**Product:** one-hand fishing pliers with a line cutter, for the pocket

**Who and why**
- Anglers on the bank or in a boat hold the fish in one hand, so the other must do everything with one tool.
- Jobs: draw hooks, open split rings, pinch split shot, cut line.
- The user must see the hook while drawing it. The working hand must not block the view.

**Goals**
- Split rings from 5 mm across, with wire about 0.5 mm thick.
- Split shot of 3 to 5 mm.
- Clean cut through 0.3 mm braid and 0.5 mm monofilament.
- The tool opens by itself after each squeeze, to at least 12 mm clear at the tip. Closing it empty takes no more than 5 N.
- It locks shut for the pocket, tips no more than 2 mm apart. The thumb of the same hand works the lock.
- Grip force at the tip at least 1.2 times the squeeze, and at the cutter at least twice.

**Limits**
- Shut: 140 mm long, 55 mm wide, 16 mm thick.
- Nose no wider than 12 mm over its last 20 mm, to enter a small mouth.
- Open handles span no more than 80 mm.
- Mass up to 60 g.
- A firm squeeze of 200 N leaves no permanent bend.

**Use and surroundings**
- Wet hands, fresh and salt water, rinsed afterwards; often left in the sun.
- Easy to spot when dropped in grass.
- Takes a lanyard cord of up to 2.5 mm.

**Business**
- 200,000 a year, middle price. Hard tooling pays.
- Any bought fasteners to ISO metric standards.

**Maker**
- A metal-pressing and plastics-moulding shop.
- Its moulds open in one direction, with no side slides.
- It has no stress-relief step for formed parts.

**Design reasoning**

Distances along the tool are from the pivot axis.

**1. What the brief asks of the levers**

The hand bears near the middle of the handles, 55 mm behind the pivot. A tip force of 1.2 times the squeeze allows a jaw of at most 55/1.2 = 46 mm. I put the end of the gripping faces at 38 mm, which gives 55/38.4 = 1.43. The cutter sits between the pivot and 22.6 mm, so even its far end gets 55/22.6 = 2.4.

The jaws' worst load is 200 N on the handles with the tips biting on something hard: 286 N at the tip and 200 + 286 = 486 N on the pivot. Something hard at the cutter's near end, 12.5 mm from the pivot, would load the pivot with about 1,100 N.

**2. Two flat plates crossed like scissors**

- *Forged pliers with a half-lap joint* put both jaws in one plane, but each half must be twice as thick as the cheek left at the pivot. For 2.2 mm cheeks that is 4.4 mm of steel. The flat halves weigh roughly 16 g each, so that thickness all along would take the tool to about 85 g, against a limit of 60 g, and thinning the rest is extra work that a pressing shop isn't set up for.
- *Two 2.2 mm plates lying on each other* need no lap, and their sliding faces are already a pair of shears. I take these.

**3. Keeping the hand out of the view**

Cranking the handles down by 24° would drop their ends by 83 × sin 24° = 34 mm, twice the allowed thickness. Bending the short nose up by 24° keeps the whole tool within 13.8 mm.

The plates lie 2.2 mm apart in height, so equal bends at the same place would leave the noses in two planes. The lower nose therefore bends 2.2/tan 24° = 4.9 mm nearer the pivot, and both come into one plane, edge to edge. The inside bend radius is 6 mm.

**4. One nose, three jobs**

- **Gripping:** the toothed faces have 0.27 mm flutes at 1.2 mm pitch, half a pitch apart, so each crest lands in a flute. Their contact is the closing stop.
- **Split rings:** a wedge tooth on the upper jaw passes 0.2 mm in front of the lower jaw's end, less than the 0.5 mm wire, so it enters between the ring's turns.
- **Split shot:** behind the teeth the jaws stand 2.4 mm apart when shut, enough to pinch 3 mm shot.

To enter a small mouth the nose tapers, and its jaws are only about 3 mm deep at the bend. In the upper jaw, 28 mm ahead of the pivot, the stress is 286 N × 10.4 mm ÷ (2.2 × 3.3²/6 mm³) ≈ 750 MPa, and the lower jaw comes to about 800 MPa. Stainless 304 can't be hardened by heat, and soft it yields at about a third of that. Stainless 420 at about 52 HRC yields near 1,450 MPa and also holds an edge.

**5. A cutter that can't fold the line**

The blades are flat on their sliding faces and bevelled outside, to 45° above and 60° below. They overlap by 3.1 mm when shut. At 20° open they form a V nearly 5 mm wide at its mouth. The cut finishes some 8° before the noses meet, so the teeth don't stop it.

Braid folds between edges that part. A rivet or a fixed shoulder must suit the thickest plate, and a thinner one then leaves play. I let a nut set the joint:

- The post's 5.9 mm shoulder carries the upper half and ends 0.23 mm short of the lower one.
- A curved washer under the head takes up the play. The nut is run down until it is flat, then backed off 15°, which is 0.7 × 15/360 = 0.03 mm. It should press with about 9 N, to be confirmed with the supplier.
- Two flats key the post to the lower half, so post and nut turn together and use doesn't loosen the nut.

**6. Opening by itself**

The spring's seats move from 19 to 38 mm apart. A compression spring would have to double its length while its ends tilt by 20°. A torsion coil floating between the handles, with two long legs, does it in one wire.

- 0.7 mm stainless 301 wire, 4.4 turns, 5 mm coil.
- About 1.5 N at the seats when shut: 1.5 × 56 = 84 Nmm about the pivot.
- About 0.6 N when open, or 32 Nmm. I estimate pivot friction at 13 Nmm oiled and 26 Nmm dry.
- Stress at the coil's far side: 32 × 1.5 × 26.5/(π × 0.7³) ≈ 1,180 MPa.

Each leg ends in a coiled plug that snaps through a hole in its tang, so the spring needs no fasteners.

**7. The lock**

A wire loop over the handle ends would have to span about 40 mm and would dangle in use. Instead, a small latch swings on a rivet under the upper half. It steps down under a horn on the lower half and turns up behind it. The spring pulls the horn against the latch nearly in line with its rivet, so the load doesn't swing it out. A curved friction washer holds it parked. Its round heel is also the opening stop.

**8. Grips**

Dipped vinyl would leave the hand bearing on little more than a 2.2 mm edge. Screwed scales add fasteners. I mould ABS round each tang, up to 10.8 mm thick, in orange so that it shows in grass. Plastic fills two 3 mm holes in each tang and locks the grip. The upper grip carries a 3.2 mm lanyard hole.

**Making**

| Piece | Process | What it asks of the shape |
|---|---|---|
| Halves, 420 | Progressive die, teeth milled soft, hardened, tumbled; sliding faces and bevels ground | One thickness; all forming before hardening |
| Grips, ABS | Moulded on the finished halves | Parting in the tang's plane, draft both ways, bare patches where the mould clamps the steel |
| Post, 304 | Cold-headed, thread rolled | Diameters that step down from the head |
| Latch, 420 | Progressive die, hardened | 1.5 mm inside bend radii |
| Rivet, 304 | Cold-headed, peened at assembly | Soft tail |
| Spring, 301 | CNC wire former, passivated | One continuous wire |

Bought: ISO 4032 M4 nut, ISO 7089 M4 washer, two curved spring washers.

**Assembly**

1. Mould the grips on the halves.
2. Oil the faces and cross the halves.
3. Fit the thrust washer and post, flats into the lower half.
4. Add washer and nut with thread lock; set the nut and let the lock cure.
5. Rivet the latch and its friction washer under the upper half.
6. Snap in the spring's plugs.
7. Try the return, latch and cut.

**Check against the brief**

| Target | Verdict |
|---|---|
| 140 × 55 × 16 mm | Met: 124 × 48 × 13.8 mm |
| Nose 12 mm wide | Met: 10.8 mm |
| 60 g | Met: about 52 g |
| Span 80 mm | Met: 69 mm |
| Tip 1.2, cutter 2 | Met: 1.43 at the end of the gripping faces, 1.3 at the very tip, 2.4 at the cutter's far end |
| 12 mm clear opening | **Missed**: 13 mm between the gripping faces, but just under 11 mm past the ring tooth |
| Closing force 5 N | Met by estimate, about 1.8 N; to be tested |
| Latched within 2 mm | Met: 0.3 mm, about 1 mm with all play taken up |
| Hook in view, lock worked by the thumb, firm hold with wet hands | To be tested |
| Easy to spot in grass | Orange grips; to be tested |
| ISO metric fasteners | Met: M4 nut and washer |
| 200 N squeeze | Met by estimate: 1,060 MPa at the worst notch, yield near 1,450 MPa; to be tested |
| Rings, shot, line | Sizes suit; to be tested |
| Lanyard | Met: 3.2 mm hole for 2.5 mm cord |
| Salt water | Not shown: all metal pieces are stainless steel, but hardened 420 can pit. A salt-spray test must settle whether passivating the halves and latch is enough or they need another grade |
| Middle price | Not costed |

**Jaws that open too little**

Three more degrees of opening would clear 12 mm, but spring torque would fall to about 19 Nmm, below dry friction; even now, a weak spring on a dry, tight pivot may stop at 16°. Before release the opening stop must move from 20° to 23°, and the spring must be redesigned and tried on a dry, tight pivot to show that it opens the jaws that far. The model still has the 20° stop and the present spring.

**Weak spots**
- The spring feels light over the first part of the stroke. Unrelieved wire may also settle, so the first springs need checking.
- The notch behind the horn is the most stressed place, at an estimated 1,060 MPa. It should start to yield near a 270 N squeeze, so the tool won't bear the strongest hands.
- ABS chalks after years in the sun, which also dulls the orange. This stays open: before release the grips need a UV-stabilised grade, or ASA, proved by a weathering test.

design.py (build123d, millimetres) builds the pieces and their assembly, and ends with product, the parts list, where each made piece names the folder of its shop programs. Its other words: bodies: what moves as one, the first standing still; joins: how the copies of a body hold; joints: a tree, each at 0 in the pose drawn; after: joints that move first; holds_by: the pair that keeps a setting, or hand, or load; flexible: thin and springy; stops: copies that meet at the end of a range; springs: their two ends; order: each copy with the way it comes from, and how far; show: about six seconds of the product at work; stands: false if it is held, hung or bolted down; set: formed after fitting; yearly: how many are made in a year; spec: the ratings, loads, sizes and flows of such a product; turn: leaves its place by turning; tolerances: datums, sizes and fits that matter, by piece.

FILE: design.py
"""Bent-nose fishing pliers, shut and latched. The pivot is the z axis, the nose points to -x."""
import functools
import math

from build123d import *


# Halves: each lies about its own middle plane
PLATE = 2.2
OPENING = 20
PIVOT_D = 6  # the upper half turns on the post's shoulder
KEYWAY_D, KEYWAY_FLATS = 5, 4.2  # the lower half is keyed to the post, so that post and nut turn with it
NOSE_ANGLE, NOSE_R, NOSE_K = 24, 6, 0.43
NOSE_ARC = math.radians(NOSE_ANGLE) * (NOSE_R + NOSE_K * PLATE)
UPPER_BEND_X = -28.2
LOWER_BEND_X = UPPER_BEND_X + PLATE / math.tan(math.radians(NOSE_ANGLE))  # brings both noses into one plane
NOSE_LAG = PLATE * math.tan(math.radians(NOSE_ANGLE / 2))  # how much further along its blank the lower nose lies
RING_X, RING_GAP = -39.1, 0.2  # the ring tooth's face passes the lower jaw's end by less than a small ring's wire
LOWER_END_X = RING_X + RING_GAP - NOSE_LAG
TOOTH_PITCH, FLUTE_R, TEETH = 1.2, 0.8, 4
TOOTH_DEPTH = FLUTE_R - math.sqrt(FLUTE_R**2 - TOOTH_PITCH**2 / 4)
JAW_STOCK = 0.25  # the blank's plain face, out of which the teeth are cut
UPPER_BLADE = [(-9.5, 2.8), (-24, 2.8)], 45  # a bevel: its edge, with the steel to the left, and its angle
LOWER_BLADE = [(-26, -0.3), (-12.5, -0.3), (-9.5, -1.7)], 60  # fades out at both ends
NOSE_BEVELS = [([(-37.2, 1.2), (-38.2, 3.8)], 45), ([(-32.2, 4.9), (-37.5, 6)], 20)]  # the ring tooth's wedge, the jaw's facet
RUN_OUT = 0.5  # of the wheel, past each end of a bevel
SEAT, SEAT_D = (56.2, 9.3), 3.8  # for the spring's plug
KEY_HOLES, KEY_HOLE_D = [(36, 14.8), (58.5, 17.3)], 3  # the grip locks through these
RIVET_AT, RIVET_HOLE_D = (9.2, 8), 2.8

# Latch: along +x from its rivet, top face at z = 0
LATCH_T, LATCH_W, LATCH_R = 1, 4.4, 1.5
LATCH_ANGLE, LATCH_SWING = -53, 34
STEP_X, STEP_ANGLE, STEP_DROP = 8.7, 78, 4.2  # it loops down under the horn, where the thumb pushes it; the first wall slopes
FOOT_X = STEP_X + STEP_DROP / math.tan(math.radians(STEP_ANGLE))
TAB_X, TAB_H = 13.3, 4  # and turns up behind it
HORN_X = TAB_X - 0.1  # the horn's face, which the tab just passes when the jaws are shut
LATCH_HOLE_D = 4.15
HEEL_R = 5.4  # about the rivet: the jaws' opening stop wherever the latch stands
LATCH_EYE = [(3.8, LATCH_W / 2, 1.5), (2.2, 4.2, 3), (-2.4, 4.2, 4), (-HEEL_R, 0.8, 2),
             (-HEEL_R, -HEEL_R, HEEL_R), (1.6, -HEEL_R, 2), (3.8, -LATCH_W / 2, 1.5)]
FRICTION_D, FRICTION_BORE, FRICTION_T, FRICTION_H = 8, 4.2, 0.25, 0.6  # curved washer, 0.9 high when free, presses on the latch with 26 N
RIVET_HEAD_D, RIVET_HEAD_H, RIVET_SHOULDER_D, RIVET_TAIL_D = 6, 1, 4, 2.7
RIVET_SHOULDER_L = LATCH_T + FRICTION_H
PEEN_D, PEEN_H, PEEN_FACETS, PEEN_SLOPE = 3.6, 1.2, 5, 24


def flipped(points):
    return [(x, -y, *rest) for x, y, *rest in points]


def by_latch(corners):
    """Corners given along and across the shut latch."""
    c, s = math.cos(math.radians(LATCH_ANGLE)), math.sin(math.radians(LATCH_ANGLE))
    return [(RIVET_AT[0] + u * c - v * s, RIVET_AT[1] + u * s + v * c, r) for u, v, r in corners]


def flutes(side):
    """Centres of the flutes across the upper (1) or lower (-1) jaw. They alternate, so that each tooth lands in a flute."""
    x = RING_X - NOSE_LAG * (side < 0)
    return [(x + i * TOOTH_PITCH / 2, side * (FLUTE_R - TOOTH_DEPTH / 2)) for i in range(side > 0, 2 * TEETH + 1, 2)]


# The flat blanks, as corners (x, y, radius)
TANG_INNER = [(25, 6, 10), (28.3, 6.1, 6), (33.5, 8, 6), (43, 9.1, 10), (51, 9, 1.2), (53.9, 5.9, 1.2), (60, 7.2, 10)]
TANG_OUTER = [(66, 21.2, 40), (48, 22, 50), (29, 16.6, 5), (23.8, 10.9, 6), (18.6, 10.9, 8), (14, 12.7, 4), (10.9, 13.1, 1)]
UPPER_TANG = [*TANG_INNER, (75.8, 14, 1.5), (75.8, 19.4, 1.5), *TANG_OUTER]  # ends short of the lanyard hole
LOWER_TANG = flipped([*TANG_INNER, (80.8, 16.6, 1), (80.8, 18.7, 1), *TANG_OUTER])
HORN = by_latch([(7.4, -2.35, 1.5), (10.3, -2.35, 1.2), (11.6, 0.6, 0.9), (HORN_X, 0.4, 0.9), (HORN_X, -5.2, 1)])
STOP_SHOULDER = [(-0.4, 7.8, 2), (1.5, 8.2, 0.8), (1.6, 5.7, 1), (5.6, 2.9, 6)]  # meets the latch's heel
UPPER_OUTLINE = [
    (RING_X, 2.4, 0), (-41.2, 0.6, 4), (-42, -1.8, 0.5), (-30, -4.2, 50), (-8, -6.2, 50), (5.4, -6.1, 14), (16.3, 3.4, 20),
    *UPPER_TANG, (7.8, 11.3, 12), (2.4, 6.2, 3), (-7, 5.9, 3.5), (-8.2, -0.5, 1.4), (-11.7, 2.8, 1.2), (-22.6, 2.8, 0.5),
    (-22.9, -0.6, 2), (-28, -1.1, 15), (-33.8, -1.1, 1.5), (-35, JAW_STOCK, 0), (RING_X, JAW_STOCK, 0)]
LOWER_OUTLINE = [
    (LOWER_END_X, -JAW_STOCK, 0), (LOWER_END_X, 2.8, 0.5), (-24, 5.3, 50), (-5.4, 9.1, 10), *STOP_SHOULDER, *HORN, (20.5, -5.1, 20),
    *LOWER_TANG, (7.6, -11.9, 11), (3, -6.3, 1.2), (-5.5, -6.2, 1.2), (-6.6, -0.3, 2.5), (-22, -0.3, 3),
    (-26.5, 1.3, 10), (-34.4, 1.3, 1.2), (-35.1, -JAW_STOCK, 0)]
BLADE_WINDOW = [(-20.6, 3, 0.7), (-12.6, 5.3, 12), (-5.6, 6.6, 1), (-6.6, 2.9, 1)]
TANG_WINDOW = [(40.6, 14.5, 1), (43.6, 17.1, 3), (54.2, 17.5, 1), (47.8, 12.6, 5)]

# Grips: the back is like the front
GRIP_ROWS = [  # x; y of the inner edge, the ridge and the outer edge; half thickness at the web and the ridge
    (11.5, 12.1, 12.8, 13.5, 2.6, 2.9), (13.8, 10.2, 11.9, 14.2, 3.5, 4), (16, 8.6, 10.3, 12.9, 3.4, 4.2),
    (18.5, 7.3, 9.3, 12.1, 3.1, 4.3), (21, 6.3, 9.1, 11.9, 2.9, 4.3), (23.5, 5.4, 9.7, 12.8, 2.8, 4.4),
    (25.5, 4.9, 10.7, 14.6, 2.8, 4.6), (28, 4.6, 12.5, 17.5, 2.8, 4.8), (31, 4.9, 14, 19, 2.8, 5),
    (36, 5.2, 15.9, 20.7, 2.7, 5.2), (46, 5, 18.4, 23.2, 2.6, 5.4), (56, 5.3, 19.3, 24.1, 2.7, 5.3),
    (65, 7.1, 19.2, 23.6, 2.8, 4.8), (74, 11, 18.6, 22.1, 2.8, 4), (82.7, 16.2, 18.1, 20, 3, 3.2)]
GRIP_START, FLARE_X, GRIP_END = GRIP_ROWS[0][0], GRIP_ROWS[1][0], GRIP_ROWS[-1][0]
GRIP_SECTIONS, END_DRAFT, GAP_DRAFT = 45, 3, 1.5
# The two slanting gaps that bare the tang; the lobe between them is cut back to clear the spring's leg
GAPS = [(31, 3, 0), (35.2, 7.4, 1.5), (28.3, 11, 0.9), (31.4, 12.8, 1.6), (46.5, 7.3, 8), (53.4, 10.2, 2), (55, 12.2, 2.4), (57.4, 12.4, 2),
        (65, 17.2, 2), (70.6, 17.3, 1.2), (65, 12, 20), (58.8, 7.7, 1.5), (61, 3, 0)]
GRIP_WINDOW = [(39.2, 14.3, 1), (43.2, 17.6, 3), (56.6, 18, 1), (47.8, 12, 5)]
GAP_EDGE_R, WINDOW_EDGE_R, TAIL_R = 1, 0.6, 1.3
GROOVES = [(18.7, 12.5, 86), (21, 12.4, 98), (22.9, 13.1, 116), (24.5, 14.3, 132)]  # x, y and facing in the finger hollow
GROOVE_W, GROOVE_CURVE_R = 1.6, 8
LANYARD, LANYARD_D = (79, 17.4), 3.2
SCOOP_TIP, SCOOP_END, SCOOP_R = (74, 15.4, 3.2), (79, 17.2, 3.8), 1.5  # leads the cord into the hole

# Pivot: z = 0 under the post's head
HEAD_D, HEAD_H, HEAD_CHAMFER = 10, 2, 0.6
PIVOT_PLAY = 0.1  # of the shoulder and of the key
THRUST_D, THRUST_BORE, THRUST_T, THRUST_H = 9.8, 6.2, 0.2, 0.23  # curved washer, 0.5 high when free, presses the blades together with 9 N
SHOULDER_L = PLATE  # ends short of the lower half, so the nut sets the blades' play
KEY_L, POST_L, TIP_CHAMFER = 1.7, 9.1, 0.3
THREAD_D, THREAD_PITCH = 4, 0.7  # ISO M4
THREAD_BLANK_D = THREAD_D - 0.65 * THREAD_PITCH
KEY_END = SHOULDER_L + KEY_L
NECK_Z = KEY_END + (KEYWAY_D - PIVOT_PLAY - THREAD_BLANK_D) / 2  # a cone leads the key into its hole
THREAD_Z = NECK_Z + THREAD_PITCH / 2
WASHER_D, WASHER_BORE, WASHER_T = 9, 4.3, 0.8  # ISO 7089 M4
NUT_AF, NUT_H = 7, 3.2  # ISO 4032 M4, run down until the curved washer is flat, backed off 15 degrees and held by primed thread lock

# Spring: about the middle of its main coil
WIRE, COIL_PITCH = 0.7, 0.75
COIL_R, PLUG_R, BARB_R = 2.15, 1.3, 1.65  # the plug's last turn is coiled wider: it snaps through the seat and hooks over its outer rim
PLUG_ANGLE, BARB_ANGLE = 5 * 360, 220
PLUG_Y = SEAT[1] + SEAT_D / 2 - PLUG_R - WIRE / 2  # the spring holds each plug against that side of its seat
LEG_ROOT_ANGLE, LEG_END_ANGLE, LEG_END_Z = 26, 2, 1.3
SPRING_FREE = 72  # degrees that the legs stand wider before it is fitted: 1.5 N at the seats when shut, 0.6 N when open
COIL_ANGLE = 4.5 * 360 - 2 * LEG_ROOT_ANGLE
LEG_ROOT, LEG_END = math.radians(LEG_ROOT_ANGLE), math.radians(LEG_END_ANGLE)
LEG_R = (PLUG_Y - COIL_R * math.cos(LEG_ROOT) - PLUG_R * math.cos(LEG_END)) / (math.cos(LEG_END) - math.cos(LEG_ROOT))
COIL_X = SEAT[0] + (LEG_R + PLUG_R) * math.sin(LEG_END) - (LEG_R - COIL_R) * math.sin(LEG_ROOT)
LEG_BOW = LEG_ROOT_ANGLE - LEG_END_ANGLE
LEG_PITCH = (LEG_END_Z + COIL_PITCH * COIL_ANGLE / 720) * 360 / LEG_BOW
ARM = [(LEG_BOW, LEG_R, LEG_PITCH), (-PLUG_ANGLE, PLUG_R, -COIL_PITCH), (-BARB_ANGLE, BARB_R, -COIL_PITCH)]  # angle, radius, pitch

JOINT_Z = POST_L - THRUST_H - PLATE  # where the halves slide on each other
WASHER_Z = JOINT_Z - PLATE - WASHER_T
UPRIGHT = (Align.CENTER, Align.CENTER, Align.MIN)


def outline(corners):
    """A face from corners (x, y, radius)."""
    face = Face(Wire.make_polygon([corner[:2] for corner in corners]))
    for r in sorted({corner[2] for corner in corners} - {0}):
        face = face.fillet_2d(r, [v for v in face.vertices() if any(c[2] == r and math.dist(c[:2], (v.X, v.Y)) < 1e-6 for c in corners)])
    return face


def keyway():
    with BuildSketch(mode=Mode.PRIVATE) as hole:
        Circle(KEYWAY_D / 2)
        Rectangle(KEYWAY_FLATS, 2 * KEYWAY_D, mode=Mode.INTERSECT)
    return hole.face()


def swung(shape, x, share=1):
    """Where the bend that starts at x takes a shape of the flat blank."""
    return shape.translate((share * NOSE_ARC, 0, 0)).rotate(Axis((x, 0, PLATE / 2 + NOSE_R), (0, 1, 0)), share * NOSE_ANGLE)


def bent_nose(flat, x):
    ahead = {share: flat.split(Plane.YZ.offset(x - share * NOSE_ARC), Keep.BOTTOM) for share in (0, 0.25, 0.5, 0.75, 1)}
    knee = Solid.make_loft([swung(part.faces().sort_by(Axis.X)[-1], x, share).outer_wire() for share, part in ahead.items()])
    return flat.split(Plane.YZ.offset(x), Keep.TOP).fuse(knee, swung(ahead[1], x))


def bevel(edge, angle, side):
    """What the wheel takes off along an edge that lies in the top (1) or bottom (-1) face."""
    first, *rest, last = (Vector(*point, side * PLATE / 2) for point in edge)
    along = (Vector(edge[1]) - Vector(edge[0])).normalized()
    left, through = Vector(0, 0, 1).cross(along), Vector(0, 0, -2 * side * PLATE)
    slope = through + left * (through.length / math.tan(math.radians(angle)))
    return Solid.make_loft([Wire.make_polygon([p - slope * 0.1, p + slope, p + through - left])
                            for p in (first - along * RUN_OUT, *rest, last + along * RUN_OUT)], ruled=True)


@functools.cache
def make_upper_half():
    with BuildPart() as blank:
        with BuildSketch():
            add(outline(UPPER_OUTLINE))
            add(outline(TANG_WINDOW), mode=Mode.SUBTRACT)
            for places, d in ([(0, 0)], PIVOT_D), ([RIVET_AT], RIVET_HOLE_D), ([SEAT], SEAT_D), (KEY_HOLES, KEY_HOLE_D), (flutes(1), 2 * FLUTE_R):
                with Locations(*places):
                    Circle(d / 2, mode=Mode.SUBTRACT)
        extrude(amount=PLATE / 2, both=True)
        add([bevel(edge, angle, -1) for edge, angle in (UPPER_BLADE, *NOSE_BEVELS)], mode=Mode.SUBTRACT)
    return bent_nose(blank.solid(), UPPER_BEND_X)


@functools.cache
def make_lower_half():
    with BuildPart() as blank:
        with BuildSketch():
            add(outline(LOWER_OUTLINE))
            add([outline(flipped(TANG_WINDOW)), outline(BLADE_WINDOW), keyway()], mode=Mode.SUBTRACT)
            for places, d in (flipped([SEAT]), SEAT_D), (flipped(KEY_HOLES), KEY_HOLE_D), (flutes(-1), 2 * FLUTE_R):
                with Locations(*places):
                    Circle(d / 2, mode=Mode.SUBTRACT)
        extrude(amount=PLATE / 2, both=True)
    return bent_nose(blank.solid(), LOWER_BEND_X).cut(bevel(*LOWER_BLADE, 1))


def grip_row(x):
    """The grip's sizes at x, on smooth curves through the rows."""
    i = max(k for k, row in enumerate(GRIP_ROWS[:-1]) if row[0] <= x)
    before, a, b, after = (GRIP_ROWS[min(max(k, 0), len(GRIP_ROWS) - 1)] for k in range(i - 1, i + 3))
    span = b[0] - a[0]
    t = (x - a[0]) / span
    return [q + (r - q) * t * t * (3 - 2 * t) + span * t * (1 - t) * ((1 - t) * (r - p) / (b[0] - before[0]) - t * (s - q) / (after[0] - a[0]))
            for p, q, r, s in zip(before, a, b, after)]


def grip_section(x, inset=0):
    """Half a section: a round inner edge, the web that sweeps up to the ridge, and the spine. Those near the ends lean in."""
    x, inner, ridge, outer, web, high = (size + way * inset for size, way in zip(grip_row(x), (0, 1, 0, -1, -1, -1)))
    lean = math.tan(math.radians(END_DRAFT)) * (1 - 2 * (x - GRIP_START) / (GRIP_END - GRIP_START)) ** 9
    width, spine = ridge - inner, outer - ridge
    edge, foot = 2 * width / (width + 2), 5 * width / (width + 8)
    curves = [[(inner, 0), (inner + 0.06 * edge, 0.75 * web), (inner + 0.2 * edge, web), (inner + edge, web)],
              [(inner + edge, web), (ridge - foot, web), (ridge - foot, web), (ridge - 0.4 * foot, high), (ridge, high)],
              [(ridge, high), (ridge + 0.9 * spine, high), (outer - 0.04 * spine, 0.8 * high), (outer, 0)],
              [(outer, 0), (inner, 0)]]
    return Wire([Edge.make_bezier(*[(x + lean * z, y, z) for y, z in points]) for points in curves])


@functools.cache
def grip_front():
    """The upper grip's shape from the parting up, without its lanyard hole."""
    tail = GRIP_END - TAIL_R
    with BuildPart() as grip:
        for start, end, count in (GRIP_START, FLARE_X, 2), (FLARE_X, tail, GRIP_SECTIONS):
            add(Solid.make_loft([grip_section(start + (end - start) * i / count) for i in range(count + 1)]))
        add(Solid.make_loft([grip_section(tail + TAIL_R * math.sin(a), TAIL_R * (1 - math.cos(a))) for a in map(math.radians, range(0, 81, 20))]))
        for corners, r in (GAPS, GAP_EDGE_R), (GRIP_WINDOW, WINDOW_EDGE_R):
            core = Solid.extrude(outline(corners), (0, 0, JOINT_Z))
            add(core.draft(core.faces().filter_by(Axis.Z, reverse=True), Plane.XY, -GAP_DRAFT), mode=Mode.SUBTRACT)
            fillet([e for e in grip.edges(Select.NEW) if e.geom_type == GeomType.BSPLINE and (e @ 0.5).Z > 0.01], r)
        for x, y, facing in GROOVES:
            mouth = Plane((x, y, 0), x_dir=Vector(1, 0, 0).rotate(Axis.Z, facing), z_dir=(0, 0, 1))
            with BuildSketch(mouth):
                Circle(GROOVE_W / 2)
            revolve(axis=Axis(mouth.origin - mouth.x_dir * GROOVE_CURVE_R, -mouth.y_dir), revolution_arc=60, mode=Mode.SUBTRACT)
    return grip.part


def upper_grip_front():
    lead = Vector(SCOOP_END) - Vector(SCOOP_TIP)
    with BuildPart() as grip:
        add(grip_front())
        with Locations(LANYARD):
            Cone(LANYARD_D / 2, LANYARD_D / 2 + 0.2, JOINT_Z, align=UPRIGHT, mode=Mode.SUBTRACT)
        with Locations(Plane(SCOOP_TIP, z_dir=lead)):
            Cone(0, SCOOP_R, lead.length, align=UPRIGHT, mode=Mode.SUBTRACT)
    return grip.part


def lower_grip_front():
    return grip_front().mirror(Plane.XZ)


def moulded_on(half, front):
    with BuildPart() as grip:
        add(front)
        mirror(about=Plane.XY)
        add(half, mode=Mode.SUBTRACT)
    return grip.part


def make_upper_grip():
    return moulded_on(make_upper_half(), upper_grip_front())


def make_lower_grip():
    return moulded_on(make_lower_half(), lower_grip_front())


def make_post():
    r, key, neck, thread = (PIVOT_D - PIVOT_PLAY) / 2, (KEYWAY_D - PIVOT_PLAY) / 2, THREAD_BLANK_D / 2, THREAD_D / 2
    with BuildPart() as post:
        with BuildSketch(Plane.XZ):
            add(outline([(0, HEAD_H, 0), (0, -POST_L, 0), (thread - TIP_CHAMFER, -POST_L, 0), (thread, TIP_CHAMFER - POST_L, 0),
                         (thread, -THREAD_Z, 0), (neck, -THREAD_Z, 0), (neck, -NECK_Z, 0), (key, -KEY_END, 0), (key, -SHOULDER_L, 0),
                         (r, -SHOULDER_L, 0.1), (r, 0, 0.1), (HEAD_D / 2, 0, 0.2), (HEAD_D / 2, HEAD_H - HEAD_CHAMFER, 0),
                         (HEAD_D / 2 - HEAD_CHAMFER, HEAD_H, 0)]))
        revolve(axis=Axis.Z)
        with Locations((0, 0, -NECK_Z)), GridLocations(KEYWAY_FLATS - PIVOT_PLAY + 1, 0, 2, 1):
            Box(1, KEYWAY_D, NECK_Z - SHOULDER_L, align=UPRIGHT, mode=Mode.SUBTRACT)
    return post.part


def make_nut_washer():
    with BuildPart() as washer:
        Cylinder(WASHER_D / 2, WASHER_T, align=UPRIGHT)
        Hole(WASHER_BORE / 2)
    return washer.part


def make_curved_washer(outside, bore, thickness, height):
    """As fitted: its rim stands on z = 0 at two sides, and its crown lies along y."""
    r, rise = outside / 2, height - thickness
    with BuildPart() as washer:
        Cylinder(r, height + thickness, align=UPRIGHT)
        Hole(bore / 2)
        with BuildSketch(Plane.XZ):
            with BuildLine():
                under = ThreePointArc((-outside, -3 * rise), (0, rise), (outside, -3 * rise))
                over = ThreePointArc((-outside, thickness - 3 * rise), (0, height), (outside, thickness - 3 * rise))
                for end in 0, 1:
                    Line(under @ end, over @ end)
            make_face()
        extrude(amount=outside, both=True, mode=Mode.INTERSECT)
    return washer.part


def make_nut():
    with BuildPart() as nut:
        with BuildSketch():
            RegularPolygon(NUT_AF / 2, 6, major_radius=False)
        extrude(amount=NUT_H)
        with BuildPart(mode=Mode.INTERSECT) as turned:
            Cylinder(NUT_AF * 0.6, NUT_H, align=UPRIGHT)
            chamfer(turned.edges().filter_by(GeomType.CIRCLE), NUT_AF * 0.1)
        Hole(THREAD_D / 2)
    return nut.part


def make_latch():
    back, outside, tab_top = LATCH_T * math.tan(math.radians(STEP_ANGLE / 2)), LATCH_R + LATCH_T, TAB_H - STEP_DROP
    with BuildPart() as latch:
        with BuildSketch(Plane.XZ):
            add(outline([(0, 0, 0), (0, -LATCH_T, 0), (STEP_X - back, -LATCH_T, LATCH_R), (FOOT_X - back, -STEP_DROP - LATCH_T, outside),
                         (TAB_X + LATCH_T, -STEP_DROP - LATCH_T, outside), (TAB_X + LATCH_T, tab_top, 0), (TAB_X, tab_top, 0),
                         (TAB_X, -STEP_DROP, LATCH_R), (FOOT_X, -STEP_DROP, LATCH_R), (STEP_X, 0, outside)]))
        extrude(amount=LATCH_W / 2, both=True)
        with BuildSketch():
            add(outline([(STEP_X - outside, LATCH_W / 2, 0), *LATCH_EYE, (STEP_X - outside, -LATCH_W / 2, 0)]))
        extrude(amount=-LATCH_T)
        Hole(LATCH_HOLE_D / 2)
    return latch.part

def make_rivet(tail=None):
    """As peened, when it fills its hole, or as headed with a plain tail that stands that far past the plate. z = 0 on the shoulder."""
    with BuildPart() as rivet:
        with Locations((0, 0, -RIVET_SHOULDER_L - RIVET_HEAD_H)):
            Cylinder(RIVET_HEAD_D / 2, RIVET_HEAD_H, align=UPRIGHT)
            fillet(rivet.edges().sort_by(Axis.Z)[0], 0.4)
            Cylinder(RIVET_SHOULDER_D / 2, RIVET_HEAD_H + RIVET_SHOULDER_L, align=UPRIGHT)
        Cylinder((RIVET_TAIL_D if tail else RIVET_HOLE_D) / 2, PLATE + (tail or 0), align=UPRIGHT)
        if not tail:
            with BuildPart():
                with BuildSketch(Plane.XY.offset(PLATE + PEEN_H)):
                    RegularPolygon(0.3, PEEN_FACETS, rotation=20)
                extrude(amount=-PEEN_H, taper=PEEN_SLOPE - 90)
                Cylinder(PEEN_D / 2, 2 * PLATE, align=UPRIGHT, mode=Mode.INTERSECT)
    return rivet.part


def spring_points():
    """The wire's centre line from the upper plug's end to the lower plug's."""
    points, heading = [Vector(-COIL_R, 0, 0)], Vector(0, -1, 0)
    for angle, r, pitch in (COIL_ANGLE / 2, COIL_R, -COIL_PITCH), *ARM:
        steps = round(abs(angle) / 30 + math.radians(abs(angle)) * r / 2)
        turn = angle / steps
        for _ in range(steps):
            chord = heading.rotate(Axis.Z, turn / 2) * (2 * r * math.sin(math.radians(abs(turn) / 2)))
            points.append(points[-1] + chord + Vector(0, 0, pitch * abs(turn) / 360))
            heading = heading.rotate(Axis.Z, turn)
    return [Vector(p.X, -p.Y, -p.Z) for p in points[:0:-1]] + points


def make_spring():
    wire, lengths = Spline(*spring_points()), 30
    with BuildPart() as spring:
        with BuildSketch(Plane(wire @ 0, z_dir=wire % 0)):
            Circle(WIRE / 2)
        sweep(path=Wire([wire.trim(i / lengths, (i + 1) / lengths) for i in range(lengths)]))
    return spring.part


if __name__ == "__main__":
    upper, lower = Location((0, 0, JOINT_Z + PLATE / 2)), Location((0, 0, JOINT_Z - PLATE / 2))
    assembly = Compound(children=[
        upper * make_upper_half(),  # Upper half-1
        upper * make_upper_grip(),  # Upper grip-1
        lower * make_lower_half(),  # Lower half-1
        lower * make_lower_grip(),  # Lower grip-1
        Location((0, 0, POST_L)) * make_post(),  # Pivot post-1
        Location((0, 0, JOINT_Z + PLATE)) * make_curved_washer(THRUST_D, THRUST_BORE, THRUST_T, THRUST_H),  # Thrust washer-1
        Location((0, 0, WASHER_Z)) * make_nut_washer(),  # Nut washer-1
        Location((0, 0, WASHER_Z - NUT_H)) * make_nut(),  # Pivot nut, thread lock-1
        Location((*RIVET_AT, JOINT_Z), LATCH_ANGLE) * make_latch(),  # Latch-1
        Location((*RIVET_AT, JOINT_Z - LATCH_T), (180, 0, 0)) * make_curved_washer(FRICTION_D, FRICTION_BORE, FRICTION_T, FRICTION_H),  # Friction washer-1
        Location((*RIVET_AT, JOINT_Z)) * make_rivet(),  # Latch rivet-1
        Location((COIL_X, 0, JOINT_Z)) * make_spring(),  # Spring-1
    ])

SQUEEZE, HAND_X = 200, 55  # newtons of a firm hand, and where it bears
ORANGE = "#ff4626 plastic"
NUT = "Pivot nut, thread lock"
product = {
    "name": "Bent-nose fishing pliers",
    "yearly": 200000,
    "pieces": {
        "Upper half": {"folder": "upper_half", "material": "stainless steel 420", "finish": "stainless steel"},
        "Lower half": {"folder": "lower_half", "material": "stainless steel 420", "finish": "stainless steel"},
        "Upper grip": {"folder": "upper_grip", "material": "ABS", "finish": ORANGE},
        "Lower grip": {"folder": "lower_grip", "material": "ABS", "finish": ORANGE},
        "Pivot post": {"folder": "pivot_post", "material": "stainless steel 304", "finish": "stainless steel",
                       "threads": [{"male": True, "d": THREAD_D, "pitch": THREAD_PITCH, "from": [0, 0, -THREAD_Z], "to": [0, 0, -POST_L]}]},
        "Latch": {"folder": "latch", "material": "stainless steel 420", "finish": "stainless steel"},
        "Latch rivet": {"folder": "latch_rivet", "material": "stainless steel 304", "finish": "stainless steel", "set": True},
        "Spring": {"folder": "spring", "material": "stainless spring steel 301", "finish": "stainless steel", "flexible": True},
        "Thrust washer": {"bought": "curved spring washer 6.2 x 9.8 x 0.2, 0.5 high, stainless steel, 9 N", "material": "stainless spring steel 301",
                          "finish": "stainless steel", "grams": 0.07, "flexible": True},
        "Friction washer": {"bought": "curved spring washer 4.2 x 8 x 0.25, 0.9 high, stainless steel, 26 N", "material": "stainless spring steel 301",
                            "finish": "stainless steel", "grams": 0.07, "flexible": True},
        "Nut washer": {"bought": "ISO7089 M4", "material": "stainless steel 304", "finish": "stainless steel"},
        NUT: {"bought": "ISO4032 M4", "material": "stainless steel 304", "finish": "stainless steel"},
    },
    "bodies": {
        "upper": ["Upper half-1", "Upper grip-1", "Latch rivet-1", "Friction washer-1", "Thrust washer-1", "Spring-1"],
        "lower": ["Lower half-1", "Lower grip-1", "Pivot post-1", "Nut washer-1", f"{NUT}-1"],
        "latch": ["Latch-1"],
    },
    "joins": [["Upper grip-1", "Upper half-1", "overmould"], ["Lower grip-1", "Lower half-1", "overmould"], ["Latch rivet-1", "Upper half-1", "stake"]],
    "joints": [
        {"name": "latch", "type": "hinge", "on": "upper", "moves": "latch", "at": [*RIVET_AT, JOINT_Z], "axis": [0, 0, 1],
         "range": [0, LATCH_SWING], "holds_by": ["Friction washer-1", "Latch-1"]},
        {"name": "jaws", "type": "hinge", "on": "upper", "moves": "lower", "at": [0, 0, JOINT_Z], "axis": [0, 0, -1],
         "range": [0, OPENING], "after": {"latch": LATCH_SWING}},
    ],
    "stops": [
        {"joint": "jaws", "at": 0, "between": ["Lower half-1", "Upper half-1"]},
        {"joint": "jaws", "at": OPENING, "between": ["Lower half-1", "Latch-1"]},
        {"joint": "latch", "at": 0, "between": ["Latch-1", "Lower half-1"]},
        {"joint": "latch", "at": LATCH_SWING, "between": ["Latch-1", "Upper grip-1"]},
    ],
    # The spring belongs to neither half: each plug turns in its own tang, and the main coil floats between them
    "springs": [{"copy": "Spring-1", "from": ["upper", [*SEAT, JOINT_Z + PLATE / 2]], "to": ["lower", [SEAT[0], -SEAT[1], JOINT_Z - PLATE / 2]]}],
    "order": [
        {"put": ["Lower half-1"]},
        {"put": ["Lower grip-1"], "from": [1, 0, 0], "travel": 80},
        {"group": "upper", "steps": [{"put": ["Upper half-1"]}, {"put": ["Upper grip-1"], "from": [1, 0, 0], "travel": 80}]},
        {"put": ["@upper"], "from": [0, 0, 1], "travel": 20, "turn": {"at": [0, 0, JOINT_Z], "axis": [0, 0, 1], "angle": OPENING}},
        {"put": ["Thrust washer-1"], "from": [0, 0, 1], "travel": 15},
        {"put": ["Pivot post-1"], "from": [0, 0, 1], "travel": 20},
        {"put": ["Nut washer-1"], "from": [0, 0, -1], "travel": 15},
        {"put": [f"{NUT}-1"], "from": [0, 0, -1], "travel": 15},
        {"put": ["Latch-1"], "from": [0, 0, -1], "travel": 15},
        {"put": ["Friction washer-1"], "from": [0, 0, -1], "travel": 15},
        {"put": ["Latch rivet-1"], "from": [0, 0, -1], "travel": 15},
        {"put": ["Spring-1"], "from": [0, 0, 1], "travel": 15},  # its legs are sprung aside and its plugs snapped home, the upper one from below
    ],
    "show": [
        {"move": {"latch": LATCH_SWING}, "seconds": 0.8},
        {"move": {"jaws": OPENING}, "seconds": 1},
        {"move": {"jaws": 0}, "seconds": 1},
        {"move": {"jaws": OPENING}, "seconds": 1},
        {"move": {"jaws": 0}, "seconds": 1},
        {"move": {"latch": 0}, "seconds": 0.8},
    ],
    "stands": False,
    # The post's shoulder must stay clear of the lower half, the rivet's sets its curved washer's height, and the tab must pass the horn
    "tolerances": {
        "Pivot post": {"datums": [[KEYWAY_D / 2, 0, -SHOULDER_L]], "features": [{"at": [HEAD_D / 2 - 1, 0, 0], "place": 0.07}]},
        "Latch rivet": {"datums": [[RIVET_SHOULDER_D / 2 - 0.3, 0, 0]], "features": [{"at": [RIVET_HEAD_D / 2 - 0.5, 0, -RIVET_SHOULDER_L], "place": 0.07}]},
        "Latch": {"datums": [[LATCH_HOLE_D, 0, 0], [0, 0, -LATCH_T / 2]], "features": [{"at": [TAB_X, 0, -LATCH_T], "place": 0.15}]},
    },
    "spec": {"size": [125, 50, 13], "grams": 52, "use": "hand tool, outdoor, wet", "loads": [
        {"on": "Lower grip-1", "newtons": SQUEEZE, "way": [0, 1, 0], "at": [HAND_X, -grip_row(HAND_X)[3], JOINT_Z - PLATE / 2]}]},
}
